We build household robots that appliance brands sell under their own names, and those brands reopen the price every year.
Two of them want a corded window cleaning robot that clings to upright glass and cleans it by itself.

1. Volume is 60,000 a year. The works cost must stay under 36 US dollars without the adapter, with room to fall each year.
2. It must use the round microfibre bonnet, 144 mm across with an elastic hem, that shops already stock as a spare. Users change it by hand.
3. It must fit within 320 x 160 x 100 mm without lead and rope, and wipe up to the frame along every edge of the pane.
4. Mass with water is 1.2 kg at most, without lead and rope.
5. It cleans a square metre in 6 minutes or less.
6. It runs on 24 V from our 5 A adapter and takes no more than 80 W on average while cleaning. The lead is 3.5 mm thick.
7. If the mains fail, it must stay on the glass for 20 minutes and sound an alarm.
8. It is tied to a 4 m braided safety rope, 4.5 mm thick, and must stay on the rope after falling its full length.
9. It carries at least 40 ml of water and wets the glass ahead of it, whether it moves forwards or backwards. The user can see the level and refill it. Spilt water must not harm it.
10. Spray parts that clog with scale must be replaceable in our repair shop.
11. One hand carries it, pressing with up to 60 N. A thumb may press the filler with 50 N.
12. It has one button and an infrared remote. A short touch of the button must never drop it.

**Design reasoning**

**What holds it on the glass, and what turns it**

Two 144 mm bonnets side by side need about 290 mm, so they fit the 320 mm limit; a third doesn't. With two, the robot can walk: one pad stands while the body swings about it, then they change roles. A tracked machine with a central suction cup would need its own cloth and would not use the stocked bonnet. I set the pads 146 mm apart.

The weight acts 73 mm from the standing pad. At the 1.2 kg limit that is 1.2 x 9.81 x 0.073 = 0.86 N m; at the 1.05 kg I expect with water, 0.75 N m. Each pad sits on a closed ring from R46 to R64.5, which seals the cloth, so the vacuum counts to about R55: 9,500 mm2. At 3.3 kPa that is 31 N a pad. With a friction of 0.5 at a mean radius of 56 mm, a pad bears 0.87 N m. The mass limit is therefore a real one.

**One blower for two pads**

A blower for each pad would keep one pad holding when the other crosses a gap, but it costs a second motor and driver. The price decides for one bought unit of 45 W, 88.6 x 82 x 37 mm, in the middle. It draws through a flat chamber, 5.5 mm high, between chassis and chamber lid, and through both spoked wheels. Its exhaust cools motors and boards and leaves by two grilles. The price of this choice is that a leak at one pad weakens both. So the controller steps back as soon as the chamber's vacuum drops, and a test at a gap must show that it does so in time.

A greased NBR lip on the chassis seals each wheel. Pressed with 2 N at R36, it drags with 0.07 N m at most.

**Wheel drives that hold without power**

Each wheel needs 0.87 + 0.07 = 0.94 N m. A brushed size 385 motor gives 15 mN m at 7,600 rpm. With an efficiency of 0.45 the ratio must be at least 140. I take a worm at 38 : 1 and a spur pair at 4 : 1, 152 : 1 in all: 1.0 N m at 50 rpm, and 1.5 N m at the 1 A current limit.

Speed is not the problem. Even if only one pad's width counts and half of it overlaps, a square metre in 6 minutes needs just 39 mm/s. That is one 30 degree swing a second, and 50 rpm does 30 degrees in 0.1 s.

An all-spur box would run more efficiently, but the weight could turn it backwards when the mains fail, so it would need a brake. The worm's lead angle is 4.8 degrees, so it holds if friction exceeds about 0.08; greased brass on acetal must still prove that while the blower shakes it. It also lets the motor lie flat. There are no encoders: a gyro measures the swing, and motor current shows a frame. Both drives use the same pieces, the second turned half round, so each tool serves twice.

The worm is turned brass, the worm wheel with its pinion is acetal, and the output gear is sintered steel. At peak the spur teeth carry 1.5 / 0.024 = 62 N. The 8 mm stainless shaft has two flats at each end, which take the torque from the gear and pass it to the wheel. It runs in two 688 bearings in one bored seat of the gear case; the suction pushes them against its shoulder. If a user who peels off a pad ring pulls the bearings loose, the output gear stops on that shoulder after 0.2 mm. The worm's nose has a flanged bearing that takes thrust one way; the motor's ball bearing takes it the other.

**Wiping to the edge**

The shell is 268 mm long and 128 mm wide, so the pads stand out 11 mm at the ends and 8 mm at the sides. The bonnet is drawn over an acetal ring, which snaps to the wheel with five clips.

**Water without a pump**

A pump with jets needs hoses and valves. Instead, each side has a tank of 28 ml, filled to 80 percent, which feeds a 16 mm piezo mesh disc through a felt and a cotton wick. The felt's arms reach the tank's ends and sides, so it draws whichever way the robot lies on upright glass. The funnels dip 25 degrees, so mist from 44 mm up lands about 94 mm out, ahead of the pad.

The tank's smoky top shows through the cover beside a rubber plug. A foam gasket surrounds it, and twelve 2.5 mm holes drain the chassis outside the vacuum chamber.

**Losing the mains, and falling**

A 14.8 V, 500 mAh pack holds 7.4 Wh. A step-up converter runs the blower on about 15 W, which I estimate keeps 1.6 kPa: 30 N on both pads, or 15 N of friction against 10 N of weight, with lead and rope still to be added. Twenty minutes take 5 Wh, about 5.6 with losses.

A fall of 4 m, with the rope's stretch, gives 1.05 kg an energy of 42 J. If the rope stretches 0.115 m like a spring, it pulls with 2 x 42 / 0.115 = 730 N. A loop through ABS alone could cut in, so the rope goes round a 4 mm stainless pin. The pin lies in a cradle of the chassis until the cover shuts it in, and bears on about 9.6 mm of ABS: 730 / (4 x 9.6) = 19 MPa.

**Mouldings for 60,000 a year**

At this volume I mould the plastic pieces in steel tools. Shell, tanks and chamber lid are ABS, with walls of about 2 mm in the shell and draft on the deep walls. Gear cases and wheels are PA6-GF30, because they carry the drive loads. Bearing seats can't keep their draft, so they are machined after moulding. Slides form the grille openings; the slanting nozzle holes are bored in a jig. Gaskets are die-cut foam.

The hand presses on the grilles, so four upright bars in the cover back each of them.

**Leads, assembly and repair**

No wire crosses a turning joint. The supply lead enters through a grommet, with a crimped flange of 8 mm behind a 6.6 mm hole, so a pull never reaches the plug. The main board hangs in the raised back. Only like loads have like plugs.

Drives, tanks and boards are built first. The chamber lid goes on the chassis, then drives, blower and battery. The cover, with its tanks and boards, is held 60 degrees open while the last plugs and the pressure tube go on, then closed with six screws from below. Seals, wheels and pads follow.

To change a scaled disc, the shop takes off pads, wheels and cover, pulls the funnel and the filler's plug, and undoes two screws for the tank and two for the disc's cap.

**Check against the brief**

1. Cost: not costed. Parts, tools and assembly must be priced at 60,000 a year against the 36 dollars and the yearly fall. One blower, brushed motors, no brakes or encoders, and shared drive pieces serve it.
2. Stocked bonnet: met. The force to change it by hand: to be tested.
3. Size: met, about 290 x 144 x 89 mm against 320 x 160 x 100. Wiping to the frame: missed at the pane's corners, where round pads leave about 30 mm along the diagonal unwiped. Along the rest of each edge: to be tested, since the ring presses only to R64.5 and the last 7.5 mm is soft cloth and pile. The brief fixes the round bonnet, so my question to the buyer is whether the corners may be left to a hand cloth.
4. Mass: not shown. I expect 1.05 kg with water against 1.2 kg, but the pieces' masses must be added up.
5. Cleaning time: to be tested.
6. Power: to be tested. I estimate 3.2 A, or 77 W, while walking. All loads at their limits take 2.5 + 2 x 1 + 0.33 + 0.25 + 0.03 = 5.1 A, more than the adapter's 5 A, so the controller must halt charging and spray when the wheels near theirs. The grommet's 3.2 mm bore grips the 3.5 mm lead.
7. Twenty minutes on the battery, and the alarm: to be tested.
8. Fall: to be tested; the force depends on the rope's stretch.
9. Water: met, 2 x 28 x 0.8 = 45 ml against 40. It is refilled by the plug's hole; to show the level, the tank lids need a transparent grade of ABS, not chosen yet. Mist pattern and spills: to be tested. Both funnels sit toward the cable end, so the other pad's strip gets less mist. That stays open: the path must bring wetted glass before that pad, or the plain end needs discs of its own.
10. Spray parts: met for disc and wick, though it is a long job. The felt is welded into its tank and can only be changed with it.
11. Hand and thumb loads: to be tested.
12. Button: a short press stops wheels and spray, and only a long one stops the blower. To be tested with the remote.

The weakest point is grip. A pad has 0.87 N m against 0.75, and the pads also carry the weight in shear. The hanging part of the lead and rope adds to both, and I haven't counted it. Torque and shear together can exceed a pad's grip even at a friction of 0.5, so the robot may lose height as it steps. As long as that can happen, the brief's first demand, to cling to upright glass and clean it, is missed. The pad ring must therefore seal on a narrower rim further out, so that the vacuum acts on more glass. The moving pad's drag grows with the same vacuum and loads the standing pad too, so the controller must turn the moving pad in the sense and at the speed that load the other least. Both have to be worked out from torque and shear together, with lead, rope and drag counted, and a test on upright glass must show that the robot keeps its height. Such a rim may leak more and warns later at a gap, so power, battery time and the retreat have to be tested with it. The drives will need a higher ratio, for which there is speed to spare. Where glass grips harder, the controller eases the vacuum to spare the motors. The heat of the motor bridges at their current limit also needs a test.

**Slipping and letting go: not yet cured**

The model that follows lacks the new ring and drive ratio, and the control of the moving pad isn't worked out. These hold up its release, and so do the test of the retreat at a gap and, until the buyer has answered it, the question of the corners.

design.py (build123d, millimetres) builds the pieces and their assembly, and ends with product, the parts list, where each made piece names the folder of its shop programs. Its other words: bodies: what moves as one, the first standing still; joins: how the copies of a body hold; joints: a tree, each at 0 in the pose drawn; holds_by: the pair that keeps a setting, or hand, or load; stops: copies that meet at the end of a range; couples: gears, screws, belts and cables; cables: drawn only; order: each copy with the way it comes from, and how far; show: about six seconds of the product at work; yearly: how many are made in a year; spec: the ratings, loads, sizes and flows of such a product; drives: what moves each axis; tools: tool points with their payload. Part 1 of 3:

FILE: design.py
"""AERIUM DEWIS window cleaning robot. The glass is z = 0, and +x is the cable end."""

from functools import cache
from math import acos, atan, atan2, copysign, cos, degrees, hypot, pi, radians, sin, sqrt, tan
from random import Random

from build123d import *


WALL, RIB, ROOT_R = 2, 1.1, 0.5
DRAFT, RIB_DRAFT = 1, 0.6
LEAN = 10  # of the band, the flanks and the sides of the upper wall
END_X, END_R, WAIST = 70, 64, 58  # plan at the seam: two round ends and a hollow waist
FLOOR, SEAM, BAND, LEDGE, SHOULDER, CROWN = 19, 32, 44, 47.7, 66, 88.5
LEDGE_LEAN = 45
UPPER_FOOT = (END_X, 59.8, 45.4)  # end centre, end radius and waist of the upper wall at the top of the band
UPPER_TOP = (65.5, 56.2, 41.6)  # and at the shoulder
SHOULDER_R = 3
SCOOP_X, SCOOP_Y, SCOOP_Z, SCOOP_R, SCOOP_RUN = 57, 44, 52.8, 120, 0.8  # sloping floor of the finger hollow in the waist
SCOOP_FOOT_Y, SCOOP_FOOT_R = 53.2, 340
BACK_R, BACK_ACROSS_R = 315, 110  # the raised back, along and across
FLANK_Y, FLANK_R, FLANK_EDGE_R, FLANK_WALL = 28.5, 520, 1.5, 2.3
LIP_IN, LIP_H, LIP_PLAY = 1.4, 2, 0.15
END_SCREWS = [(sx * 111, sy * 31) for sx in (-1, 1) for sy in (-1, 1)]
WAIST_SCREWS = [(0, -47.5), (0, 47.5)]
END_TOWER, WAIST_TOWER = 46.5, 34  # where chassis and cover meet at these screws
END_GUSSET_Y, END_GUSSET_SLOPE = 9, 15
TOWERS = ((END_SCREWS, END_TOWER), (WAIST_SCREWS, WAIST_TOWER))

# On the cover
GRILLE_PLATE, GRILLE_PLAY = 1.1, 0.1
GRILLE_FOOT, GRILLE_HEAD, GRILLE_SIDE, GRILLE_H = 36, 31.5, 12.8, 15.7  # half widths and heights
GRIP_FOOT, GRIP_HEAD, GRIP_SIDE, GRIP_H, GRIP_SILL, GRIP_DEPTH = 22.4, 26.2, 11.8, 13.7, 1.2, 3  # its finger recess
GRIP_BLEND = 0.8
VENTS, VENT_PITCH, VENT_W, VENT_H, VENT_FOOT = 9, 4.1, 1.8, 8.6, 1.5
WINDOW_X, CATCH_DEPTH, CATCH_PLAY, GRIP_WALL = 29.2, 6.5, 0.2, 1.6  # the opening behind the grille
MULLIONS, MULLION_PITCH, MULLION_Y, MULLION_T = 4, 3 * VENT_PITCH, 20.1, 1.3  # the bars across it
BADGE_A, BADGE_B, BADGE_SUNK, BADGE_T = 20.6, 11.5, 0.6, 1.1
LABEL_X, LABEL_L, LABEL_W, LABEL_T = 63.8, 16.8, 43, 0.25
BUTTON_X, BUTTON_D, BUTTON_STOP, BUTTON_FLANGE, BUTTON_FLANGE_R, BUTTON_TRAVEL = 81.3, 13.4, 73.6, 1.1, 8, 0.8
LEAD_X, LEAD_D, LEAD_HOLE, GROMMET_BORE = 104.7, 3.5, 6.6, 3.2
GROMMET_FOOT, LEAD_STOP_D, LEAD_STOP_L = WALL + 1.2, 8, 2.5
LIGHT_X, LIGHT_Y = -80, 11
SOUND_X, SOUND_ROWS, SOUND_PITCH, SOUND_D = -111, 3.5, 4.5, 1.2  # two rows of three holes let the alarm out
RECEIVER_D, RECEIVER_WALL = 9, 1.1  # the thin spot that lets the remote's light through
ROPE_D, NOTCH_X, NOTCH_R, NOTCH_FLOOR, GROOVE_X, GROOVE_DIP = 4.5, 123, 4.2, 46.8, 109.5, 35
# The rope is tied round a steel pin. 1.05 kg that falls the rope's 4 m pulls 730 N: 200 MPa in the pin, 19 MPa on the two cheeks and two ribs that bear it
EYE_X, EYE_D, EYE_FLOOR, EYE_WINDOW_Z = 121.7, 5.4, 36, 38.8
ROPE_PIN_D, ROPE_PIN_L, ROPE_PIN_X, ROPE_PIN_Z, ROPE_RIB_Y, ROPE_CRADLE_Y, FALL_N = 4, 24, 125.8, 43.4, 8.9, 11, 730
FILL_X, FILL_Y, FILL_TURN, FILL_D, TAB_LIFT = 58, 40.5, 4, 7, 1.6
SIGHT_L, SIGHT_W = 22.6, 12.4  # the tank's top, where it shows through the shoulder
FILL_GASKET_W, FILL_GASKET_T, FILL_GASKET_SEAT = 3, 1, 0.65  # round it, against spilt water
NOZZLE_ANGLE, NOZZLE_Z, NOZZLE_DIP, NOZZLE_D, NOZZLE_HOLE, NOZZLE_HOLE_DEPTH = 15, 43.8, 25, 13.7, 13.5, 9  # the soft funnel is tight in its hole
BOSS_Z, BOSS_R, BOSS_FLARE = 47.8, 9.6, 50
LEAD_CLIP, BUTTON_CLIP, CLIP_FOOT = (65, -19.5), (65, -10.5), 67  # forks that hold the cover's own leads

# Tanks of 28 ml
TANK_FROM, TANK_TO, TANK_Y, TANK_FLOOR, TANK_WALL, TANK_R = 35.6, 103, 28.7, 33, 1.2, 3
TANK_TOP, TANK_INSET = SHOULDER - WALL, WALL + 0.6
TANK_RIM = TANK_TOP - 1.4
TANK_SCREWS_X, TANK_SCREW_Y = (56, 88), 24.8
DISC_D, DISC_SEAL_D, DISC_SEAL_T, DISC_LIP_R, CAP_D = 16, 18, 2.8, 5.4, 20.8
BAY_FLOOR, DISC_SEAT, CAP_SEAT, NOZZLE_FOOT, CAP_FACE = -16.1, -15.6, -13.3, -13.4, -11.4  # along the nozzle, from the outside of the band
CAP_SCREW_X, CAP_EAR_R, BAY_W = 13, 2.3, 31.6
DIRECTOR_W, DIRECTOR_H = 0.6, 0.3  # the ridge under a lid that melts in the weld
PORT_D, CAP_PILOT_D, CAP_PILOT_L = 7.9, 1.8, 5.2  # drilled along the nozzle
WICK_D, WICK_L, FELT_Z, FELT_T, FELT_R, FELT_PINCH = 8, 7, 51, 3, 1.5, 0.5
FELT_OUTLINE = [(37, -30.3), (37, -43.5), (42, -43.5), (42, -35.3), (60.5, -35.3), (60.5, -51.8), (64.5, -51.8), (64.5, -35.3), (76.5, -35.3), (77.5, -41.5),
                (84.5, -39.6), (85, -35.3), (101, -35.3), (101, -30.3)]
FELT_RESTS_X, FELT_REST_Y = (46, 72, 98), 33.5
DISC_CLIP_X, DISC_CLIP_Y = 57, 49.5
SPIGOT_D, SPIGOT_FLAT, BEAD, BEAD_SEAT = 9.6, 4.3, 0.4, -12.5
TANK_RESTS = [(x, side * y) for x, y in ((47, 40.5), (62, 44.6)) for side in (-1, 1)]
VENT_HOLE = 0.6

# Vacuum chamber
AXIS_X = 73  # each wheel from the middle
DECK = 28.5  # top of the chamber lid
LID_T, LID_R, CHAMBER_R, GASKET_T, GASKET_W, GASKET_SQUEEZE = 2, 35.5, 32.7, 2, 4, 0.7
THROAT_R, EAR_R = 26.4, 3.8
DRIVE_EARS = [(x, side * y) for x, y in ((-16, 38.5), (17, 34.5)) for side in (-1, 1)]
DRIVE_SCREWS = [(side * (AXIS_X + x), y) for side in (-1, 1) for x, y in DRIVE_EARS]
LID_SCREWS = [(sx * 20, sy * 38.5) for sx in (-1, 1) for sy in (-1, 1)]
LID_PINS = [(0, -38.5), (0, 38.5)]
DRIVE_PIN = -31.5  # clocks the gear case
PORT = (42.5, -17)  # barb for the pressure tube
DRAINS, DRAIN_D = [(sx * x, sy * y) for x, y in ((127, 16), (80, 58), (40, 55)) for sx in (-1, 1) for sy in (-1, 1)], 2.5  # outside the chamber

# Blower, 88.6 x 82 x 37
BLOWER_Z, BLOWER_COLLAR_D, BLOWER_INLET_D, BLOWER_COLLAR_H, BLOWER_EAR_Z, BLOWER_EAR_T = 26, 37, 26, 5.5, 18, 2.4
BLOWER_EARS = [(30.3, 30.3), (-33.3, -33.3)]
BLOWER_GASKET_D, BLOWER_GASKET_T = 50, 4.5

# Battery
BATTERY_X, BATTERY_Y, BATTERY_Z, BATTERY = -66.3, -37.7, 34.1, (54, 18, 28.5)  # four cells of 4.5 x 28 x 48, and their board
BATTERY_PAD, BATTERY_PAD_R, BATTERY_PAD_AT, PAD_SQUEEZE = (20, 9, 2), 1.5, (-74.2, -41.7), 0.6
BATTERY_WALL_X, BATTERY_WALL_TOP = (-55, -41), 52

# Wheel drive: origin on the wheel's axis, at the top of the chamber lid, x outward
MODULE, GEAR_TEETH, PINION_TEETH, SHIFT, BACKLASH = 1, 48, 12, 0.35, 0.1
WORM_MODULE, WORM_TEETH, WORM_D, WORM_BACKLASH = 0.7, 38, 8.4, 0.06
WORM_LEAD = pi * WORM_MODULE
HELIX = degrees(atan(WORM_MODULE / WORM_D))
SPUR_RATIO = GEAR_TEETH / PINION_TEETH
PIN_ANGLE = -19.5
PIN_X, PIN_Y = (MODULE * (GEAR_TEETH + PINION_TEETH) / 2 * f(radians(PIN_ANGLE)) for f in (cos, sin))
MOTOR_X, MOTOR_Y, MOTOR_Z = 11.3, PIN_Y + (WORM_MODULE * WORM_TEETH + WORM_D) / 2, 25.8
MOTOR_D, MOTOR_L, MOTOR_PILOT, MOTOR_SCREWS, MOTOR_SHAFT_D, MOTOR_SHAFT_L = 27.7, 37.8, 10, 16, 2.3, 16  # size 385
WORM_START, WORM_HUB_D, WORM_FROM, WORM_TO, WORM_NOSE, WORM_L, WORM_BORE_L = 4.7, 6.4, 5, 18.5, 21.3, 24.3, 13
CASE_WALL, CASE_H, CASE_R, TOWER_R, TOWER_H, TOWER_END, TOWER_SIDE = 1.6, 10.3, 28, 16.8, 33, 41.8, 20.4
CASE_SCREWS = [(-22, -22), (18, 24.5), (46.5, -18.5)]
BEARING, NOSE_BEARING = (8, 16, 5), (3, 7, 3)  # sealed 688 and flanged F683ZZ: bore, outside, width
NOSE_FLANGE_D, NOSE_FLANGE_T, NOSE_INNER_D = 8.1, 0.8, 4.3
SEAT_GRIP, SEAT_STOCK = 0.06, 0.24  # of their seats in the nylon, on the diameter
SPACER_D, SPACER_L = 10, 2.5  # between the inner rings
BEARINGS_Z = (CASE_WALL - 2 * BEARING[2] - SPACER_L, CASE_WALL - BEARING[2])
BEARING_BOSS_D, SHOULDER_BORE, SHAFT_FLOAT = 20, 14.4, 0.2
MOTOR_RELIEF, FENCE_ANGLE, FENCE_TOP = 0.65, 30, 22
PIN_D, PIN_L = 4, 35
GEAR_FROM, GEAR_W, GEAR_HUB_TOP = 2.8, 7, 7.5
GEAR_WEB, GEAR_RIM_R, GEAR_HUB_R = (4.2, 7), 20, 6.8
SHOULDER_T = GEAR_WEB[0] - SHAFT_FLOAT - CASE_WALL
PINION_FROM, PINION_W, STEM_R, WORM_RIM_R, WORM_WHEEL_W = 2.6, 8, 7.5, 10.6, 6
SHAFT_D, SHAFT_AF, COLLAR_D, COLLAR_T, SHAFT_FOOT, SHAFT_TOP = 8, 6, 10, 1, -19, 9.8
CLIP_GROOVE_D, CLIP_T, SHAFT_THREAD_L, SHAFT_HOLE_L = 5, 0.7, 8, 10
SHAFT_FLAT_Z, CLIP_GROOVE_Z = CASE_WALL - 0.1, GEAR_HUB_TOP + 0.15

# Wheel, pad ring and pad: origin on the wheel's axis, at the glass
PAD_R, CLOTH, PAD_TOP, TUFT_D, TUFT_L, TUFT_PITCH = 72, 5, 11.2, 2, 2.6, 3
# The ring's closed underside seals the cloth: 9500 mm2 count, so 3.3 kPa hold each pad with 31 N, and at a friction of 0.5 it bears 0.87 N m; the weight asks 0.75
RING_R, RING_BORE_R, RING_T, RING_LIP, RING_RIBS = 64.5, 46, 2, 3.2, 20
CLIPS, CLIP_W, CLIP_R, CLIP_ARM, CLIP_BARB, CLIP_TOP = 5, 11, 50, 1.1, 0.5, 15.2
CLIP_FACE, CLIP_LEAD, NOTCH_LEAD = CLIP_R + 0.15, 1.5, 1
WHEEL_R, WHEEL_FLANGE_R, WHEEL_FLANGE_Z, WHEEL_TOP, WHEEL_WALL = 48, 52, 13, 17.8, 1.8
SPOKES, HUB_D, HUB_FOOT, NECK_TOP = 6, 13, 8, 21.3
SPOKE_T, SPOKE_THICK_R, WHEEL_RIB, SPOKE_THIN_R = 3, 28, 1.5, 33
SEAL_R, SEAL_SUNK, SEAL_LIP_R, SEAL_TIP_T, SEAL_BENT = (28.5, 31.5), 0.8, 36, 0.9, 0.4

# Boards: the main board hangs in the raised back with its parts downward
MAIN_BOARD, MAIN_TOP = (112, 39, 1.6), 78.1
MAIN_SCREWS = [(sx * 35, sy * 15) for sx in (-1, 1) for sy in (-1, 1)]
SENSOR, SENSOR_H = (44.5, -11), 9.7
JST = {  # pitch, length beyond the pins, depth, height, height with its plug, hole, amperes
    "ZH": (1.5, 3, 3.5, 4.5, 5.8, 0.73, 1), "PH": (2, 3.9, 4.5, 6, 8, 0.75, 2), "XH": (2.5, 4.9, 5.8, 7, 9.8, 0.95, 3), "VH": (3.96, 3.9, 8.5, 10.9, 16.5, 1.7, 10),
}
SOCKETS = {  # series, ways, x, y. Only like loads have like plugs
    "lead": ("VH", 2, 25.5, -14), "near disc": ("ZH", 2, 15.5, -15.5), "button": ("PH", 3, 7, -15.5), "battery": ("XH", 3, -24, -15.5),
    "motor A2": ("PH", 2, 26, 15.5), "far disc": ("ZH", 2, 17.5, 15.5), "blower": ("XH", 4, 6, 15), "lights": ("PH", 6, -11, 15.5), "motor A1": ("PH", 2, -26, 15.5),
}
SMALL_BOARD_T, BOARD_HOLE, BOARD_CORNER = 1, 2.4, 2
BUTTON_BOARD, BUTTON_BOARD_TOP, BUTTON_SCREW_X, BUTTON_SCREW_Y, SWITCH_H = (16, 31), 71.2, -5, 12, 4.3  # the screws from the button
LIGHT_BOARD, LIGHT_BOARD_TOP, LIGHT_BOARD_X, LIGHT_SCREW_X, LIGHT_SCREW_Y = (26, 29), 72.3, -71.5, -72, 10

SCREW, SMALL_SCREW, BLOWER_SCREW = 2.9, 2.2, 3.5  # thread-forming
SLOPE = tan(radians(LEAN))
UP = (Align.CENTER, Align.CENTER, Align.MIN)
DOWN = (Align.CENTER, Align.CENTER, Align.MAX)
SIDES = (-1, 1)
ABOVE, BELOW = (0, 0, 1), (0, 0, -1)
CUT, COMMON, APART = Mode.SUBTRACT, Mode.INTERSECT, Mode.PRIVATE


# Features that many pieces share

def level(z):
    return Plane.XY.offset(z)


def drafted(sketch, height, draft=DRAFT):
    """A level sketch raised or lowered by height, narrowing as it goes."""
    with BuildPart() as part:
        for face in sketch.faces():
            extrude(face if face.normal_at().Z * height > 0 else -face, abs(height), taper=draft)
    return part.part


def turned(*outline):
    """A body about z from its (radius, z) corners; a third number rounds that corner."""
    with BuildPart() as part:
        with BuildSketch(Plane.XZ) as section:
            Polygon(*[corner[:2] for corner in outline], align=None)
            for r, z, rounding in [corner for corner in outline if len(corner) == 3]:
                fillet(section.vertices().sort_by_distance((r, z))[0], rounding)
        revolve(axis=Axis.Z)
    return part.part


def post(d, root, end, draft=DRAFT):
    """A boss or core pin that is d across at its free end."""
    return turned((0, root), (d / 2 + abs(end - root) * tan(radians(draft)), root), (d / 2, end), (0, end))


def boss(d, root, end, draft=DRAFT):
    """A post that stands on a floor, with a fillet at its root."""
    r = d / 2 + (end - root) * tan(radians(draft))
    return turned((0, root - 0.2), (r + 0.6, root - 0.2), (r + 0.6, root), (r, root, ROOT_R), (d / 2, end), (0, end))


def bore(d, mouth, floor, lead=0.3, draft=0):
    """A hole with a lead-in at its mouth."""
    way = 1 if floor > mouth else -1
    return turned((0, mouth), (d / 2 + lead, mouth), (d / 2, mouth + way * lead), (d / 2 - abs(floor - mouth) * tan(radians(draft)), floor), (0, floor))


def pilot(screw, mouth, floor, share=0.82):
    """The hole for a thread-forming screw."""
    return bore(round(share * screw, 1), mouth, floor, draft=RIB_DRAFT)


def rib(a, b, root, end, thick=RIB):
    """A rib from the point a to the point b, thick at its free edge."""
    run = Vector(b) - Vector(a)
    with BuildSketch(level(root)) as sketch:
        with Locations(Vector(a) + run / 2):
            Rectangle(run.length, thick + 2 * abs(end - root) * tan(radians(RIB_DRAFT)), rotation=degrees(atan2(run.Y, run.X)))
    return drafted(sketch.sketch, end - root, RIB_DRAFT)


def wire_clip(at, gap, root, end):
    """Two prongs, between which a lead that runs along x is pressed."""
    x, y = at
    return [rib((x - 2, y + side * (gap + RIB) / 2), (x + 2, y + side * (gap + RIB) / 2), root, end) for side in SIDES]


def stadium(r, z):
    """The outline at the distance r round both wheel axes."""
    with BuildSketch(level(z)) as sketch:
        SlotCenterToCenter(2 * AXIS_X, 2 * r)
    return sketch.sketch


def two_flats(d, across, z):
    with BuildSketch(level(z)) as sketch:
        Circle(d / 2)
        Rectangle(2 * d, across, mode=COMMON)
    return sketch.sketch


def teeth(module, count, shift, backlash, z, turn=0):
    """An involute gear's outline, 20 degrees, with a tooth at the angle turn."""
    angle, pitch = radians(20), module * count / 2
    base, tip, root = pitch * cos(angle), pitch + module * (1 + shift), pitch - module * (1.25 - shift)
    involute = lambda a: tan(a) - a
    half = lambda r: (module * (pi / 2 + 2 * shift * tan(angle)) - backlash) / (2 * pitch) + involute(angle) - involute(acos(min(base / r, 1)))
    start = max(base, root + 0.1)
    at = lambda r, a: (r * cos(a), r * sin(a))
    flanks = [[at(r, side * half(r)) for r in (start, (start + tip) / 2, tip)] for side in SIDES]
    feet = [at(root - 0.3, side * half(start)) for side in SIDES]
    with BuildSketch() as tooth:
        with BuildLine():
            ThreePointArc(*flanks[0])
            ThreePointArc(flanks[0][-1], (tip, 0), flanks[1][-1])
            ThreePointArc(*flanks[1][::-1])
            Polyline(flanks[1][0], feet[1], feet[0], flanks[0][0])
        make_face()
    with BuildSketch(level(z)) as sketch:
        with Locations(Rot(0, 0, turn)):
            Circle(root)
        with PolarLocations(0, count, start_angle=turn):
            add(tooth.sketch)
    return sketch.sketch


# The skin, from which cover, grilles, badge, button and tanks are cut

def plan(inset, z, shape=(END_X, END_R, WAIST)):
    """A waisted outline (end centre, end radius, half width in the middle), set in by inset, at the height z."""
    centre, radius, waist = shape
    hollow = (centre**2 + waist**2 - radius**2) / (2 * (radius - waist))
    turn, r = atan2(centre, waist + hollow), radius - inset
    x, y = centre - r * sin(turn), r * cos(turn)
    with BuildSketch(level(z)) as sketch:
        with BuildLine():
            for side in SIDES:
                ThreePointArc((side * x, -side * y), (side * (centre + r), 0), (side * x, side * y))
                ThreePointArc((side * x, side * y), (0, side * (waist - inset)), (-side * x, side * y))
        make_face()
    return sketch.sketch


def wall_plane(side, z=NOZZLE_Z, dip=NOZZLE_DIP):
    """On the outside of the band at a nozzle: z points out, dipped toward the glass, and x is level."""
    out = Vector(sin(radians(NOZZLE_ANGLE)), side * cos(radians(NOZZLE_ANGLE)), 0)
    origin = Vector(END_X, 0, z) + out * (END_R - (z - SEAM) * SLOPE)
    return Plane(origin, x_dir=Vector(0, 0, 1).cross(out), z_dir=out * cos(radians(dip)) - Vector(0, 0, sin(radians(dip))))


def on_back(x):
    """On the crown of the raised back at x, with z square to it."""
    return Pos(0, 0, CROWN - BACK_R) * Rot(0, 90 - degrees(acos(x / BACK_R)), 0) * Pos(0, 0, BACK_R)


def at_filler(side, z):
    return Pos(FILL_X, side * FILL_Y, z) * Rot(0, 0, side * FILL_TURN)


GRILLE_PLACE = Pos(0, -FLANK_Y, SHOULDER + 0.3) * Rot(90, 0, 0)
HALF_TURNS = (Rot(0, 0, 0), Rot(0, 0, 180))


@cache
def back(depth):
    """All that lies more than depth under the surface of the raised back."""
    axis, r, half = Axis((0, 0, CROWN - BACK_R), (0, 1, 0)), BACK_ACROSS_R - depth, radians(30)
    y, z = r * sin(half), CROWN - BACK_ACROSS_R + r * cos(half)
    with BuildPart() as part:
        with BuildSketch(Plane.YZ, mode=APART) as across:
            with BuildLine():
                Bezier((-y, z), (0, CROWN - BACK_ACROSS_R + r / cos(half)), (y, z), weights=[1, cos(half), 1])
                Polyline((y, z), (y, LEDGE), (-y, LEDGE), (-y, z))
            make_face()
        revolve(across.sketch.rotate(axis, -25), axis, 50)
    return part.part


@cache
def flank_air(depth):
    """The air beside the near flank, reaching depth into it."""
    centre = -FLANK_Y - FLANK_R
    radius = lambda z: FLANK_R + depth + (z - SHOULDER) * SLOPE
    axis = Axis((0, centre, 0), (0, 0, 1))
    with BuildPart() as part:
        with BuildSketch(Plane.YZ, mode=APART) as section:
            corners = ((FLANK_R - 45, FLOOR), (radius(FLOOR), FLOOR), (radius(CROWN + 5), CROWN + 5), (FLANK_R - 45, CROWN + 5))
            Polygon(*[(centre + r, z) for r, z in corners], align=None)
        revolve(section.sketch.rotate(axis, -18), axis, 36)
    return part.part


@cache
def skin(depth=0):
    """The cover as one solid; with depth, the room that lies so far under its outside."""
    inset, foot = depth * (1 - SLOPE), BAND - depth
    with BuildPart() as upper:
        loft([plan(inset, foot, UPPER_FOOT), plan(inset, SHOULDER - depth, UPPER_TOP)], ruled=True)
        fillet(upper.faces().sort_by(Axis.Z)[-1].edges(), SHOULDER_R - depth)
    with BuildPart() as scoop:
        with Locations((0, 0, foot)):
            Box(2 * SCOOP_X, 2 * END_R, SCOOP_Z - BAND + 3, align=UP)
        with Locations(*[(0, side * (SCOOP_FOOT_Y + SCOOP_FOOT_R), foot - 1) for side in SIDES]):
            Cone(SCOOP_FOOT_R + inset, SCOOP_FOOT_R + inset + 20 * SLOPE, 20, align=UP, mode=CUT)
        with Locations(*[(0, side * (SCOOP_Y + SCOOP_R), SCOOP_Z - depth) for side in SIDES]):
            Cone(SCOOP_R + inset - 10 * SCOOP_RUN, SCOOP_R + inset + 10 * SCOOP_RUN, 20, mode=CUT)
    with BuildPart() as ridge:
        add(back(depth))
        with Locations(*HALF_TURNS):
            add(flank_air(depth * FLANK_WALL / WALL), mode=CUT)
        if not depth:
            fillet([e for e in ridge.edges() if abs((e @ 0.5).X) < 1 and (e @ 0.5).Z > SHOULDER], FLANK_EDGE_R)
        split(bisect_by=level(SHOULDER - depth - 0.2))
    with BuildPart() as part:
        ledge_inset = (BAND - SEAM) * SLOPE - (BAND - SEAM + 1) * tan(radians(LEDGE_LEAN))
        add(drafted(plan(ledge_inset + inset, SEAM - 1 - depth), LEDGE - SEAM + 1, LEDGE_LEAN))
        add(upper.part)
        add(scoop.part)
        flare = tan(radians(BOSS_FLARE))
        with Locations(*[wall_plane(side, BOSS_Z, -LEAN).offset(-depth) for side in SIDES]):
            add(turned((0, -6), (BOSS_R + 6 * flare - depth / 2, -6), (BOSS_R - flare - depth / 2, 1), (0, 1)))
        add(drafted(plan(inset, SEAM - depth), SHOULDER - SEAM + 1, LEAN), mode=COMMON)
        add(ridge.part)
    return part.part


def arched(foot, head, side, height, sill, corner, grow, z):
    """A grille outline: half widths at foot and head, straight sides, an arched top; grow enlarges it."""
    with BuildSketch(level(z)) as sketch:
        with BuildLine():
            Polyline((-head, side), (-foot, sill), (foot, sill), (head, side))
            ThreePointArc((head, side), (0, height), (-head, side))
        make_face()
        fillet(sketch.vertices().group_by(Axis.Y)[-1], corner)
        if grow:
            offset(amount=grow, kind=Kind.INTERSECTION)
    return sketch.sketch


def grille_outline(grow, z):
    return arched(GRILLE_FOOT, GRILLE_HEAD, GRILLE_SIDE, GRILLE_H, 0, 3.5, grow, z)


def behind_grille(depth):
    """flank_air in the grille's own coordinates."""
    return GRILLE_PLACE.inverse() * flank_air(depth)


@cache
def grille_window():
    """The rebate for a grille and the opening behind it, in the grille's coordinates."""
    with BuildPart() as rebate:
        extrude(grille_outline(0, -5), 60, dir=(0, 0, 1))
        add(behind_grille(GRILLE_PLATE), mode=COMMON)
    with BuildPart() as part:
        extrude(grille_outline(0, -10), 65, dir=(0, 0, 1))
        Box(2 * WINDOW_X, 100, 120, mode=COMMON)
        add(behind_grille(GRIP_DEPTH + GRIP_WALL), mode=COMMON)
        add(rebate.part)
    return part.part


def rope_way(grow):
    """The groove, the notch and the eye at the cable end; with grow, the wall round them."""
    with BuildPart() as part:
        with BuildSketch(level(CROWN), mode=APART) as notch:
            with Locations((NOTCH_X + 10, 0)):
                SlotCenterToCenter(20, 2 * (NOTCH_R + grow + (CROWN - NOTCH_FLOOR) * tan(radians(DRAFT))))
        add(drafted(notch.sketch, (EYE_FLOOR - grow if grow else NOTCH_FLOOR) - CROWN))
        with Locations(Pos(on_back(GROOVE_X).position) * Rot(0, GROOVE_DIP, 0) * Pos(-6, 0, 6) * Rot(0, 90, 0)):
            Cylinder(6 + grow, 22, align=UP)
        if not grow:
            with BuildSketch(level(EYE_FLOOR), mode=APART) as eye:
                with Locations((EYE_X, 0)):
                    Circle(EYE_D / 2)
                    Rectangle(ROPE_PIN_X + ROPE_PIN_D / 2 + 0.1 - EYE_X, EYE_D, align=(Align.MIN, Align.CENTER))
            add(drafted(eye.sketch, NOTCH_FLOOR + 1 - EYE_FLOOR, -RIB_DRAFT))
    return part.part


def eye_window(reach=20):
    """The rope leaves the eye under its pin, through the band."""
    return Pos(ROPE_PIN_X, 0, EYE_WINDOW_Z) * Rot(0, 90, 0) * post(ROPE_D + 0.5, reach, 0)


def rope_pin_slot():
    """The cover comes down over the rope's pin by this slot."""
    r = ROPE_PIN_D / 2 + 0.05
    with BuildPart() as part:
        with BuildSketch(Plane.XZ):
            with Locations((ROPE_PIN_X, ROPE_PIN_Z)):
                Circle(r)
                Polygon((-r, 0), (-r - 0.4, SEAM - ROPE_PIN_Z), (r + 0.4, SEAM - ROPE_PIN_Z), (r, 0), align=None)
        extrude(amount=ROPE_PIN_L / 2 + 0.1, both=True)
    return part.part


@cache
def cover_blank():
    """The cover as moulded."""
    button_posts = [(BUTTON_X + BUTTON_SCREW_X, side * BUTTON_SCREW_Y) for side in SIDES]
    light_posts = [(LIGHT_SCREW_X, side * LIGHT_SCREW_Y) for side in SIDES]
    tank_posts = [(x, side * TANK_SCREW_Y) for x in TANK_SCREWS_X for side in SIDES]
    bosses = [  # places, screw, foot, depth of the hole
        (END_SCREWS, SCREW, END_TOWER, 17), (WAIST_SCREWS, SCREW, WAIST_TOWER, 10), (MAIN_SCREWS, SMALL_SCREW, MAIN_TOP, 6),
        (tank_posts, SMALL_SCREW, TANK_TOP, 6.2), (button_posts, SMALL_SCREW, BUTTON_BOARD_TOP, 6.05), (light_posts, SMALL_SCREW, LIGHT_BOARD_TOP, 6.05),
    ]
    with BuildPart() as catch:  # the rib behind which a grille's hook snaps
        for side in SIDES:
            add(rib((side * (WINDOW_X + 0.85), -FLANK_Y - 1), (side * (WINDOW_X + 0.85), -15), CROWN, SHOULDER + 1))
        add(flank_air(CATCH_DEPTH), mode=COMMON)
    with BuildPart() as mullion:  # it backs the grille against the hand that carries the robot
        add(rib((0, -FLANK_Y - 1), (0, 3 - MULLION_Y), CROWN, SHOULDER - WALL, MULLION_T))
        with BuildSketch(level(MAIN_TOP + 0.3), mode=APART) as board_room:
            Rectangle(10, 2 * MULLION_Y - 0.3)
        add(drafted(board_room.sketch, SHOULDER - WALL - MAIN_TOP - 1, -RIB_DRAFT), mode=CUT)
    with BuildPart() as receiver:
        with Locations((LIGHT_BOARD_X, 0, LIGHT_BOARD_TOP)):
            Cylinder(RECEIVER_D / 2, 15, align=UP)
        add(back(RECEIVER_WALL), mode=COMMON)
    with BuildPart() as room:
        add(skin(WALL))
        add(drafted(plan(LIP_IN - LIP_PLAY - 0.1, SEAM - 1), LIP_H + 1.2, 5))
        add(rope_way(WALL - 0.2), mode=CUT)
        for y, thick in ((ROPE_RIB_Y, 1.6), (ROPE_PIN_L / 2 + 1, 1.2)):  # ribs that bear the rope's pin, and stop its ends
            add([rib((EYE_X, side * y), (END_X + END_R, side * y), SHOULDER, EYE_WINDOW_Z, thick) for side in SIDES], mode=CUT)
        add(wire_clip(LEAD_CLIP, 2.9, CROWN - 5, CLIP_FOOT) + wire_clip(BUTTON_CLIP, 1.9, CROWN - 5, CLIP_FOOT), mode=CUT)
        with Locations(*HALF_TURNS):
            add(catch.part, mode=CUT)
            with GridLocations(MULLION_PITCH, 0, MULLIONS, 1):
                add(mullion.part, mode=CUT)
        add(receiver.part)
        add([Pos(at) * post(2 * screw + 0.2, CROWN, foot) for places, screw, foot, _ in bosses for at in places], mode=CUT)
        outward = [(Vector(x, y), Vector(x - copysign(END_X, x), y).normalized()) for x, y in END_SCREWS]
        add([rib(at + out * 2, at + out * 9, SHOULDER, END_TOWER + 0.5, 2) for at, out in outward], mode=CUT)
        with Locations((BUTTON_X, 0)):
            add(post(BUTTON_D + 3.2, CROWN, BUTTON_STOP), mode=CUT)
    with BuildPart() as badge_seat:
        with BuildSketch(level(CROWN - 5)):
            Ellipse(BADGE_A + 0.15, BADGE_B + 0.15)
        extrude(amount=10)
        add(back(BADGE_SUNK), mode=CUT)
    with BuildPart() as part:
        add(skin())
        add(room.part, mode=CUT)
        add(rope_way(0), mode=CUT)
        add([eye_window(), rope_pin_slot()], mode=CUT)
        add(badge_seat.part, mode=CUT)
        add([Pos(at) * pilot(screw, foot, foot + depth) for places, screw, foot, depth in bosses for at in places], mode=CUT)
        with Locations(*[turn * GRILLE_PLACE for turn in HALF_TURNS]):
            add(grille_window(), mode=CUT)
        with Locations(*[at_filler(side, TANK_TOP - 0.5) for side in SIDES]):
            add([sight(0.15, 4), sight(FILL_GASKET_W + 0.2, FILL_GASKET_SEAT + 0.5)], mode=CUT)
        with Locations((SOUND_X, 0, TANK_TOP)):
            with GridLocations(SOUND_ROWS, SOUND_PITCH, 2, 3):
                Cylinder(SOUND_D / 2, 10, align=UP, mode=CUT)
        with Locations((BUTTON_X, 0)):
            add(post(BUTTON_D + 0.1, BUTTON_STOP - 1, CROWN), mode=CUT)
        with Locations((LEAD_X, 0, SHOULDER)):
            Cylinder(LEAD_HOLE / 2, 10, align=UP, mode=CUT)
        with Locations(*[(LIGHT_X, side * LIGHT_Y, LIGHT_BOARD_TOP) for side in SIDES]):
            Cylinder(1.6, 10, align=UP, mode=CUT)
    return part.part


def make_cover():
    with BuildPart() as part:
        add(cover_blank())
        with Locations(*[wall_plane(side) for side in SIDES]):
            Cylinder(NOZZLE_HOLE / 2, 2 * NOZZLE_HOLE_DEPTH, mode=CUT)
    return part.part


def grip_outline(grow, z):
    return arched(GRIP_FOOT, GRIP_HEAD, GRIP_SIDE, GRIP_H, GRIP_SILL, 3, grow, z)


def make_grille():
    hook_x = WINDOW_X - GRILLE_PLAY
    with BuildPart() as hook:
        with BuildSketch(Plane.XZ.offset(-3)):
            Polygon((hook_x - 0.6, -5), (hook_x + 0.7, -5), (hook_x + 0.7, -7.8), (hook_x - 0.3, -9.4), (hook_x - 0.6, -9.4), align=None)
        extrude(amount=-5)
        add(behind_grille(CATCH_DEPTH + CATCH_PLAY), mode=CUT)
        with BuildSketch(level(1), mode=APART) as arm:
            with Locations((hook_x - 0.55, 5.5)):
                Rectangle(1.2, 5.4)
        add(drafted(arm.sketch, -10.6, RIB_DRAFT))
        add(behind_grille(GRILLE_PLATE / 2), mode=CUT)
        mirror(about=Plane.YZ)
    with BuildPart() as cup:
        add(drafted(grip_outline(GRILLE_PLATE, 1), -8, 3))
        add(behind_grille(GRIP_DEPTH + GRIP_WALL), mode=COMMON)
        add(behind_grille(GRILLE_PLATE / 2), mode=CUT)
    with BuildPart() as recess:
        add(drafted(grip_outline(0.15, 2), -8, 8))
        add(behind_grille(GRIP_DEPTH), mode=COMMON)
    with BuildPart() as part:
        extrude(grille_outline(-GRILLE_PLAY, -5), 10, dir=(0, 0, 1))
        add(behind_grille(GRILLE_PLATE), mode=COMMON)
        add(behind_grille(0), mode=CUT)
        add([cup.part, hook.part])
        add(recess.part, mode=CUT)
        front = max(part.faces().filter_by(lambda f: f.inner_wires()), key=lambda f: f.center().Z)
        fillet(front.inner_wires()[0].edges(), GRIP_BLEND)
        with BuildSketch(level(-8)):
            with Locations((0, VENT_FOOT + VENT_H / 2)):
                with GridLocations(VENT_PITCH, 0, VENTS, 1):
                    SlotOverall(VENT_H, VENT_W, rotation=90)
        extrude(amount=10, mode=CUT)
    return part.part


def make_badge():
    with BuildPart() as part:
        with BuildSketch(level(CROWN - 5)):
            Ellipse(BADGE_A, BADGE_B)
        extrude(amount=10)
        add(back(BADGE_SUNK - BADGE_T), mode=COMMON)
        add(back(BADGE_SUNK), mode=CUT)
        add(post(7, CROWN - 5, CROWN - BADGE_SUNK + 0.1), mode=CUT)  # room for the scar of the cover's sprue
    return part.part


def make_label():
    """The warning label, as it lies across the raised back."""
    with BuildPart() as part:
        with BuildSketch(Plane.XZ, mode=APART) as section:
            Rectangle(LABEL_L, LABEL_T, align=(Align.CENTER, Align.MIN))
        axis, half = Axis((0, 0, -BACK_ACROSS_R), (1, 0, 0)), degrees(LABEL_W / BACK_ACROSS_R / 2)
        revolve(section.sketch.rotate(axis, -half), axis, 2 * half)
    return part.part


def make_button():
    """Its origin is the top of its flange, which rests against the cover and slides on two bosses."""
    under = lambda depth: Pos(-BUTTON_X, 0, -BUTTON_STOP) * back(depth)
    with BuildPart() as hollow:
        add(post(BUTTON_D - 3, -BUTTON_FLANGE - 1, 10))
        add(under(1.2), mode=COMMON)
        add(post(2.4, 10, BUTTON_BOARD_TOP + SWITCH_H - BUTTON_STOP), mode=CUT)
    with BuildPart() as part:
        add(post(BUTTON_D - 0.3, 0, 10))
        add(under(-0.3), mode=COMMON)
        with BuildSketch():
            Circle(BUTTON_FLANGE_R)
            with Locations((BUTTON_SCREW_X, 0)):
                Rectangle(7.6, 2 * BUTTON_SCREW_Y + 2)
            with Locations(*[(BUTTON_SCREW_X, side * (BUTTON_SCREW_Y + 2)) for side in SIDES]):
                SlotCenterToCenter(4, 5.2, rotation=90, mode=CUT)
        extrude(amount=-BUTTON_FLANGE)
        add(hollow.part, mode=CUT)
    return part.part


def make_grommet():
    """It grips the lead's sheath, and its groove holds in the cover."""
    r, neck = GROMMET_BORE / 2, LEAD_HOLE / 2 - 0.1
    return turned((r, 0.7), (3.6, 0.7), (4.6, 0.25), (4.6, -0.05), (neck, -0.05), (neck, -WALL), (4.3, -WALL), (4.3, -WALL - 0.4),
                  (3.3, -GROMMET_FOOT), (r, -GROMMET_FOOT))


# Spray

def sight(grow, height):
    """The oblong top of a tank, from the fill hole outward."""
    with BuildPart() as part:
        with BuildSketch():
            with Locations(((SIGHT_L - SIGHT_W) / 2, 0)):
                SlotOverall(SIGHT_L + 2 * grow, SIGHT_W + 2 * grow)
        extrude(amount=height)
    return part.part


def tank_plan(inset, z):
    """The near tank's outline, which follows the upper wall."""
    with BuildSketch(level(z)) as sketch:
        add(plan(TANK_INSET, 0, UPPER_TOP))
        with Locations((TANK_FROM, -TANK_Y)):
            Rectangle(TANK_TO - TANK_FROM, END_R, align=(Align.MIN, Align.MAX), mode=COMMON)
        fillet([v for v in sketch.vertices() if min(abs(v.X - TANK_FROM), abs(v.X - TANK_TO)) < 0.01], TANK_R)
        if inset:
            offset(amount=-inset)
    return sketch.sketch


def bay_plan(z):
    """Level at the height z, over the middle of the near disc's bay: x runs along its floor, and y into the tank."""
    x, y, _ = wall_plane(-1).offset(BAY_FLOOR).origin
    return Plane((x, y, z)).rotated((0, 0, NOZZLE_ANGLE))


def disc_bay(grow, reach=END_R):
    """The bay in the near tank's wall on whose sloping floor the disc sits. It opens along the nozzle."""
    half, flare = BAY_W / 2 + grow, tan(radians(DRAFT))
    with BuildSketch(bay_plan(TANK_FLOOR - reach)) as outline:
        half += (reach + 17) * tan(radians(RIB_DRAFT))
        Polygon((-half, 50), (-half - flare * reach, -reach), (half + flare * reach, -reach), (half, 50), align=None)
    with BuildPart() as part:
        add(drafted(outline.sketch, TANK_RIM - 1 - TANK_FLOOR + reach, RIB_DRAFT))
        split(bisect_by=wall_plane(-1).offset(BAY_FLOOR - grow))
    return part.part


def drilled(d, mouth, depth):
    """A hole that ends in the drill's point."""
    return turned((0, mouth), (d / 2, mouth), (d / 2, mouth - depth), (0, mouth - depth - 0.3 * d))


def screw_backing():
    """On the wet side, it keeps the holes of the cap's screws blind."""
    return [bay_plan(0).location * Pos(side * CAP_SCREW_X, 0.7) * post(5.8, TANK_FLOOR, FELT_Z + FELT_T - 0.2) for side in SIDES]


@cache
def tank_blank():
    """The near tank as moulded."""
    with BuildPart() as water:
        add(drafted(tank_plan(TANK_WALL, TANK_RIM), TANK_FLOOR + TANK_WALL - TANK_RIM, RIB_DRAFT))
        add([disc_bay(TANK_WALL), *screw_backing()], mode=CUT)
        add([rib((x, -TANK_Y), (x, -FELT_REST_Y - 1), TANK_FLOOR, FELT_Z, 0.9) for x in FELT_RESTS_X], mode=CUT)
    with BuildPart() as cap_boss:  # its underside is level, for the slide
        root, size = BAY_FLOOR - 0.3, 2 * CAP_EAR_R
        drop = (CAP_SEAT - root) * tan(radians(NOZZLE_DIP + 2 * DRAFT))
        for z, more, low in ((CAP_SEAT, 0, 0), (root, 0.15, drop)):
            with BuildSketch(level(z)):
                with Locations((0, -low / 2)):
                    RectangleRounded(size + 1.2 + more, size + low + more, 2)
        loft(ruled=True)
    with BuildPart() as part:
        add(drafted(tank_plan(0, TANK_RIM), TANK_FLOOR - TANK_RIM, RIB_DRAFT))
        add(disc_bay(0), mode=CUT)
        with Locations(wall_plane(-1)):  # the seal's seat, which also centres the cap, and the bosses for its screws
            r = DISC_SEAL_D / 2
            add(turned((0, BAY_FLOOR - 0.3), (r + 0.7, BAY_FLOOR - 0.3), (r, DISC_SEAT), (0, DISC_SEAT)))
            with GridLocations(2 * CAP_SCREW_X + 1.2, 0, 2, 1):
                add(cap_boss.part)
        add(water.part, mode=CUT)
        add(wire_clip((DISC_CLIP_X, -DISC_CLIP_Y), 1.8, TANK_FLOOR, TANK_FLOOR - 3))
    return part.part


TANK_HOLES = [(0, PORT_D, DISC_SEAT, 2), *[(side * CAP_SCREW_X, CAP_PILOT_D, CAP_SEAT, CAP_PILOT_L) for side in SIDES]]  # x, diameter, mouth, depth


@cache
def make_near_tank():
    """The wick sits tight in the middle hole, and the cap's screws in the other two."""
    with BuildPart() as part:
        add(tank_blank())
        add([wall_plane(-1).location * Pos(x, 0) * drilled(*hole) for x, *hole in TANK_HOLES], mode=CUT)
    return part.part


def make_far_tank():
    with BuildPart() as part:
        mirror(make_near_tank(), Plane.XZ)
    return part.part


@cache
def make_near_tank_lid(director=0):
    """As welded; as moulded it has an energy director of that height on the middle of the tank's rim."""
    ears = [(x, -TANK_SCREW_Y) for x in TANK_SCREWS_X]
    with BuildPart() as part:
        with BuildSketch(level(TANK_RIM)):
            add(tank_plan(0, 0))
            with Locations(*[(x, y - 2.5) for x, y in ears]):
                RectangleRounded(9, 10.6, 2.7)
            with Locations(*ears):
                Circle(BOARD_HOLE / 2, mode=CUT)
        extrude(amount=TANK_TOP - TANK_RIM)
        add(drafted(tank_plan(TANK_WALL + 0.08, TANK_RIM), -1.2, 3))  # the tongue that locates it for welding
        extrude(tank_plan(TANK_WALL + 1.2, TANK_RIM), 2, dir=(0, 0, -1), mode=CUT)
        if director:
            lean = degrees(atan(0.4 * DIRECTOR_W / director))
            add(drafted(tank_plan((TANK_WALL - DIRECTOR_W) / 2, TANK_RIM), -director, lean) - drafted(tank_plan((TANK_WALL + DIRECTOR_W) / 2, TANK_RIM), -director, -lean))
        with Locations(*[(x, -FELT_REST_Y) for x in FELT_RESTS_X]):  # pegs that pinch the felt on the tank's ribs
            add(post(2, TANK_RIM, FELT_Z + FELT_T - FELT_PINCH))
        with Locations(at_filler(-1, TANK_TOP)):
            add(sight(0, SHOULDER - TANK_TOP))
        with Locations(at_filler(-1, TANK_RIM)):
            add(sight(-1.3, SHOULDER - TANK_TOP), mode=CUT)
        with Locations(at_filler(-1, SHOULDER)):
            Cylinder(SIGHT_W / 2 - 1, 3, align=DOWN)
            add(bore(FILL_D, 0, -3), mode=CUT)
    return part.part


def make_far_tank_lid(director=0):
    with BuildPart() as part:
        mirror(make_near_tank_lid(director), Plane.XZ)
    return part.part


def make_tank_felt():
    """Its arms reach both ends and both sides of a tank, and lead the water to the wick whichever way the robot lies on the glass"""
    with BuildPart() as part:
        with BuildSketch() as outline:
            Polygon(*FELT_OUTLINE, align=None)
            fillet(outline.vertices(), FELT_R)
        extrude(amount=FELT_T, dir=ABOVE)
    return part.part


def make_fill_gasket():
    with BuildPart() as part:
        add(sight(FILL_GASKET_W, FILL_GASKET_T))
        add(sight(0, FILL_GASKET_T), mode=CUT)
    return part.part


def make_fill_plug():
    """Its origin is the mouth of the fill hole; the pull tab points to -x."""
    head_t, tab_x, lift = 1.7, -14.3, TAB_LIFT
    with BuildPart() as part:
        with BuildSketch() as outline:
            with Locations((-1, 0)):
                SlotCenterToCenter(2.6, 13.4)
            with Locations((tab_x, 0)):
                Circle(6.2)
            with Locations((tab_x / 2, 0)):
                Rectangle(-tab_x, 10.4)
        extrude(amount=6)
        with BuildSketch(Plane.XZ):
            Polygon((8, 0), (8, head_t), (-7, head_t), (-9.5, head_t + 0.9), (-13, head_t + lift + 0.6), (-15, head_t + lift), (-22, head_t + lift - 0.3),
                    (-22, lift), (-13, lift), (-8.5, 0), align=None)
        extrude(amount=10, both=True, mode=COMMON)
        r = FILL_D / 2 + 0.2  # the stem and its bead
        add(turned((1.9, 0), (r, 0), (r, -3.05), (r + 0.3, -3.4), (r - 0.6, -5), (2, -5)))
        add(post(VENT_HOLE, 0, head_t, 20), mode=CUT)  # air comes in as the water goes, and the hole is too fine to drip
    return part.part


def spigot_outline(grow, z):
    with BuildSketch(level(z)) as sketch:
        Circle(SPIGOT_D / 2 + grow)
        with Locations((0, SPIGOT_FLAT + grow)):
            Rectangle(SPIGOT_D, 2, align=(Align.CENTER, Align.MIN), mode=CUT)
    return sketch.sketch


def make_disc_cap():
    """Two screws draw it onto the disc's seal, so that a scaled disc can be changed. It carries the nozzle"""
    r, pocket = CAP_D / 2, DISC_SEAL_D / 2 + 0.05
    with BuildPart() as part:
        add(turned((0, CAP_FACE), (r - 1.5, CAP_FACE), (r - 0.45, CAP_FACE - 1.2), (r - 0.2, CAP_SEAT), (r - 0.25, BAY_FLOOR + 0.1), (pocket + 0.35, BAY_FLOOR + 0.1),
                   (pocket + 0.05, DISC_SEAT), (pocket, CAP_SEAT), (0, CAP_SEAT)))
        with BuildSketch(level(CAP_SEAT)):
            SlotCenterToCenter(2 * CAP_SCREW_X, 2 * CAP_EAR_R + 0.4)
            with GridLocations(2 * CAP_SCREW_X, 0, 2, 1):
                Circle(BOARD_HOLE / 2, mode=CUT)
        extrude(amount=CAP_FACE - CAP_SEAT)
        extrude(spigot_outline(0, CAP_FACE), 3, dir=(0, 0, -1), mode=CUT)
        chamfer(part.faces().sort_by(Axis.Z)[-1].inner_wires().sort_by(SortBy.LENGTH)[-1].edges(), 0.3)  # leads the nozzle in
        add(post(SPIGOT_D + 2 * BEAD + 0.2, CAP_SEAT, BEAD_SEAT), mode=CUT)
        with Locations((0, -r, CAP_SEAT - 0.2)):  # the disc's wires leave here
            Box(2.6, 4, 4, align=DOWN, mode=CUT)
    return part.part


NOZZLE_MOUTH = Pos(0, 0, -0.8) * Rot(-NOZZLE_DIP - 5, 0, 0)


def make_nozzle():
    """A soft funnel. Its bead snaps into the disc cap, and it pulls out to free the tank."""
    r, foot = NOZZLE_D / 2, NOZZLE_FOOT
    with BuildPart() as part:
        add(turned((0, 5), (r + 0.05, 5), (r - 0.15, -6.5), (SPIGOT_D / 2 + 0.6, CAP_FACE), (0, CAP_FACE)))
        extrude(spigot_outline(-0.04, CAP_FACE), CAP_FACE - foot, dir=(0, 0, -1))
        loft([spigot_outline(BEAD, BEAD_SEAT), spigot_outline(BEAD, BEAD_SEAT - 0.1), spigot_outline(-0.04, foot)], ruled=True)  # the bead and its lead-in
        add(turned((0, 6), (r - 0.85, 6), (r - 1.2, -5.8), (3.4, CAP_FACE + 0.8), (3.2, foot), (0, foot)), mode=CUT)
        split(bisect_by=Plane(NOZZLE_MOUTH), keep=Keep.BOTTOM)
    return part.part


# Chassis and vacuum chamber

SHELF = BATTERY_Z - BATTERY_PAD[2] + PAD_SQUEEZE
ROPE_PIN_PLACE = Pos(ROPE_PIN_X, ROPE_PIN_L / 2, ROPE_PIN_Z) * Rot(90, 0, 0)


def shelf_plan(inset, z):
    """The hollow shelf under the battery's pad."""
    with BuildSketch(level(z)) as sketch:
        with Locations(BATTERY_PAD_AT):
            RectangleRounded(BATTERY_PAD[0] + 1.6 - 2 * inset, BATTERY_PAD[1] + 2.2 - 2 * inset, 2 - inset)
    return sketch.sketch

@cache
def make_chassis():
    inside, lid_seat = FLOOR + WALL, DECK - LID_T
    axes = [(side * AXIS_X, 0) for side in SIDES]
    with BuildPart() as chamber:
        add(drafted(stadium(CHAMBER_R + 0.8, inside), lid_seat - GASKET_T + GASKET_SQUEEZE - inside))
        add(drafted(stadium(CHAMBER_R - 0.6, lid_seat), inside - lid_seat), mode=CUT)
    with BuildPart() as gussets:  # at the plain end, where the cover bears on the lip when the rope jerks
        for y in (-END_GUSSET_Y, 0, END_GUSSET_Y):
            add(rib((-AXIS_X - sqrt(CHAMBER_R**2 - y**2), y), (-END_X - sqrt((END_R - 1.6)**2 - y**2), y), inside, SEAM, 1.3))
        split(bisect_by=Plane((WALL - END_X - END_R, 0, SEAM - 1)).rotated((0, END_GUSSET_SLOPE, 0)), keep=Keep.BOTTOM)
    with BuildPart() as part:
        add(drafted(plan(0, SEAM), FLOOR + 1.3 - SEAM))
        add(drafted(plan((SEAM - FLOOR - 1.3) * tan(radians(DRAFT)), FLOOR + 1.3), -1.3, 65))
        add(drafted(plan(LIP_IN, SEAM), LIP_H, 5))
        add(drafted(plan(LIP_IN + 1.15, SEAM + LIP_H), inside + 0.8 - SEAM - LIP_H), mode=CUT)
        add(drafted(plan(LIP_IN + 1.15 + (SEAM + LIP_H - inside - 0.8) * tan(radians(DRAFT)), inside + 0.8), -0.8, 55), mode=CUT)
        add(chamber.part)
        # Ribs that stiffen the floor and carry the lid against the vacuum
        for sx in SIDES:
            for sy in SIDES:
                add(rib((sx * 24, sy * 11), (sx * 42, sy * 11), inside, lid_seat))
                add(rib((sx * 32, sy * (CHAMBER_R + 0.2)), (sx * 32, sy * 58), inside, inside + 3.5))
            add(rib((sx * (AXIS_X + CHAMBER_R + 0.2), 0), (sx * (END_X + END_R - 1.6), 0), inside, inside + 3.5))
            add(rib((AXIS_X, sx * (CHAMBER_R + 0.2)), (AXIS_X, sx * (END_R - 1.6)), inside, inside + 3.5))
        # The battery's cradle
        length, width, _ = BATTERY
        outer = BATTERY_Y - width / 2 - 1.1
        ends = [BATTERY_X + side * (length / 2 + 1.1) for side in SIDES]
        add(rib((ends[0], outer), (ends[1], outer), inside, BATTERY_Z + 9))
        for x in ends:
            add(rib((x, outer - 2), (x, -LID_R - 3), inside, BATTERY_Z + 9))
        add(drafted(shelf_plan(0, inside), SHELF - inside, RIB_DRAFT))
        add(drafted(shelf_plan(1.5, FLOOR), SHELF - 1.6 - FLOOR, RIB_DRAFT), mode=CUT)
        # The rope's pin lies in this cradle until the cover shuts it in
        add(rib((ROPE_PIN_X, -ROPE_CRADLE_Y), (ROPE_PIN_X, ROPE_CRADLE_Y), inside, SEAM))
        for side in SIDES:
            add(rib((ROPE_PIN_X - 1.8, side * ROPE_CRADLE_Y), (ROPE_PIN_X + 1.8, side * ROPE_CRADLE_Y), inside, ROPE_PIN_Z - 1.3, 1.4))
        with Locations(ROPE_PIN_PLACE):
            Cylinder(ROPE_PIN_D / 2, ROPE_PIN_L, align=UP, mode=CUT)
        with Locations(*[(*at, FLOOR) for at in DRAINS]):
            Cylinder(DRAIN_D / 2, WALL + 0.1, align=UP, mode=CUT)
        # The tanks lie on these when a thumb presses their plugs in
        with Locations(*TANK_RESTS):
            add(boss(5.8, inside, TANK_FLOOR - 0.1, RIB_DRAFT))
            add(post(3.4, TANK_FLOOR, inside, RIB_DRAFT), mode=CUT)
        # Screw bosses and locating pins
        with Locations(*DRIVE_SCREWS, *LID_SCREWS):
            add(boss(2 * SCREW, inside, lid_seat))
            add(pilot(SCREW, lid_seat, inside - 0.9), mode=CUT)
        with Locations(*LID_PINS):
            add(turned((0, inside), (1.6, inside), (1.5, lid_seat), (1.2, lid_seat), (1.2, DECK - 0.4), (0.9, DECK), (0, DECK)))
        add(gussets.part)
        for x, y in WAIST_SCREWS:  # gussets, for the jerk of the rope
            add([rib((x + side * 4, y), (x + side * 16, y), inside, SEAM - 2, 1.3) for side in SIDES])
        for places, top in TOWERS:
            with Locations(*places):
                add(boss(9.4, inside, top, RIB_DRAFT))
                add(post(6.4, FLOOR, top - WALL, RIB_DRAFT), mode=CUT)
                add(bore(SCREW + 0.3, top, top - WALL, 0.2), mode=CUT)
        # The throat of each wheel, and the seat of its seal
        with Locations(*axes):
            add(turned((0, inside), (THROAT_R + 2.6, inside), (THROAT_R + 1.6, inside + 0.8), (0, inside + 0.8)))
            add(bore(2 * THROAT_R, FLOOR, inside + 1, 0.5), mode=CUT)
            add(turned((SEAL_R[0] - 0.3, FLOOR), (SEAL_R[1] + 0.3, FLOOR), (SEAL_R[1] + 0.1, FLOOR + SEAL_SUNK), (SEAL_R[0] - 0.1, FLOOR + SEAL_SUNK)),
                mode=CUT)
    return part.part


def make_chamber_lid():
    under = DECK - LID_T
    axes = [(side * AXIS_X, 0) for side in SIDES]
    with BuildPart() as part:
        with BuildSketch(level(under)):
            add(stadium(LID_R, 0))
            for places, r in ((DRIVE_SCREWS + LID_SCREWS, EAR_R), (LID_PINS, 3.2), (BLOWER_EARS, 4.6)):
                for x, y in places:
                    out = Vector(x - max(-AXIS_X, min(AXIS_X, x)), y).normalized()
                    with Locations(Vector(x, y) - out * 4):
                        SlotCenterToCenter(8, 2 * r, rotation=degrees(atan2(out.Y, out.X)))
            with Locations(LID_PINS[0]):
                Circle(1.3, mode=CUT)
            with Locations(LID_PINS[1]):
                SlotCenterToCenter(0.6, 2.6, rotation=90, mode=CUT)
        extrude(amount=LID_T)
        with Locations(*LID_SCREWS):  # as thick as a gear case's ears, so that one length of screw does for both
            add(post(6.4, DECK, DECK + CASE_WALL))
        with Locations(*[(*at, under) for at in DRIVE_SCREWS + LID_SCREWS]):
            Cylinder(SCREW / 2 + 0.2, LID_T + CASE_WALL, align=UP, mode=CUT)
        add(bore(BLOWER_COLLAR_D + 0.4, DECK, under, 0.5), mode=CUT)
        with Locations(*axes):  # each O-ring is squeezed radially against a bearing boss, so it seals when the vacuum bows the lid
            add(turned((0, under), (14.5, under), (13.1, under - 1.4), (0, under - 1.4)))
            add(bore(BEARING_BOSS_D + 0.4, under, under - 2, 0.1), mode=CUT)
            add(bore(BEARING_BOSS_D + 2.4, DECK, under), mode=CUT)
        with Locations(*[(side * (AXIS_X + DRIVE_PIN), 0) for side in SIDES]):
            add(turned((0, DECK), (1.2, DECK), (1.2, DECK + 1.7), (0.9, DECK + 2), (0, DECK + 2)))
        with Locations(*BLOWER_EARS):
            add(boss(2 * BLOWER_SCREW, DECK, BLOWER_Z + BLOWER_EAR_Z, RIB_DRAFT))
            add(pilot(BLOWER_SCREW, BLOWER_Z + BLOWER_EAR_Z, DECK), mode=CUT)
        y, x = BATTERY_Y + BATTERY[1] / 2 + 1.05, sum(BATTERY_WALL_X) / 2  # the battery's inner wall, with its gusset
        add([rib(*[(end, y) for end in BATTERY_WALL_X], DECK, BATTERY_WALL_TOP, 1.4), rib((x, y), (x, y + 5), DECK, BATTERY_WALL_TOP - 2, 1.4)])
        with Locations(PORT):
            add(boss(3.2, DECK, DECK + 6))
            add(post(1.3, under, DECK + 6, RIB_DRAFT), mode=CUT)
    return part.part


def make_chamber_gasket():
    with BuildPart() as part:
        with BuildSketch():
            add(stadium(CHAMBER_R + GASKET_W / 2, 0))
            add(stadium(CHAMBER_R - GASKET_W / 2, 0), mode=CUT)
        extrude(amount=GASKET_T)
    return part.part


def washer(bore_r, outer_r, thick):
    return turned((bore_r, 0), (outer_r, 0), (outer_r, thick), (bore_r, thick))


def make_blower_gasket():
    return washer(BLOWER_COLLAR_D / 2, BLOWER_GASKET_D / 2, BLOWER_GASKET_T)


def make_wheel_seal():
    """A greased lip of 50 Shore A. Its bend and the outside air press it on the wheel with 2 N, so it drags with 0.07 N m at most."""
    (inner, outer), tip = SEAL_R, WHEEL_TOP - SEAL_BENT
    return turned((inner, FLOOR + SEAL_SUNK), (outer, FLOOR + SEAL_SUNK), (outer, FLOOR), (SEAL_LIP_R, tip + SEAL_TIP_T), (SEAL_LIP_R, tip), (inner, FLOOR - 0.35))


def make_battery_pad():
    with BuildPart() as part:
        with BuildSketch():
            RectangleRounded(*BATTERY_PAD[:2], BATTERY_PAD_R)
        extrude(amount=BATTERY_PAD[2])
    return part.part


# Wheel drive

def tower_plan(inset, z, with_gear=False):
    """The outline round worm and worm wheel; with_gear, round the output gear too."""
    with BuildSketch(level(z)) as sketch:
        with Locations((PIN_X, PIN_Y)):
            Circle(TOWER_R - inset)
        with Locations((MOTOR_X - 0.4 + inset, PIN_Y + 1 + inset)):
            RectangleRounded(TOWER_END - MOTOR_X + 0.4 - 2 * inset, TOWER_SIDE - PIN_Y - 1 - 2 * inset, 2.6 - inset, align=Align.MIN)
        if with_gear:
            Circle(CASE_R - inset)
        offset(amount=1.5 + inset)
        offset(amount=-1.5 - inset)
    return sketch.sketch


def lug(point, toward, r, z):
    """An ear of radius r at point, joined to the body that lies toward another point."""
    way = (Vector(toward) - Vector(point)).normalized()
    with BuildSketch(level(z)) as sketch:
        with Locations(Vector(point) + way * 6):
            SlotCenterToCenter(12, 2 * r, rotation=degrees(atan2(way.Y, way.X)))
    return sketch.sketch


CASE_SCREW_ROOTS = [(0, 0), (14, 10), (PIN_X, PIN_Y)]


def bearing_seat(d, mouth, floor, stock, lead=0.3):
    """The seat for an outer ring of diameter d; as moulded it is smaller by stock, and has draft."""
    return bore(d - SEAT_GRIP - stock, mouth, floor, lead + stock / 2, RIB_DRAFT if stock else 0)
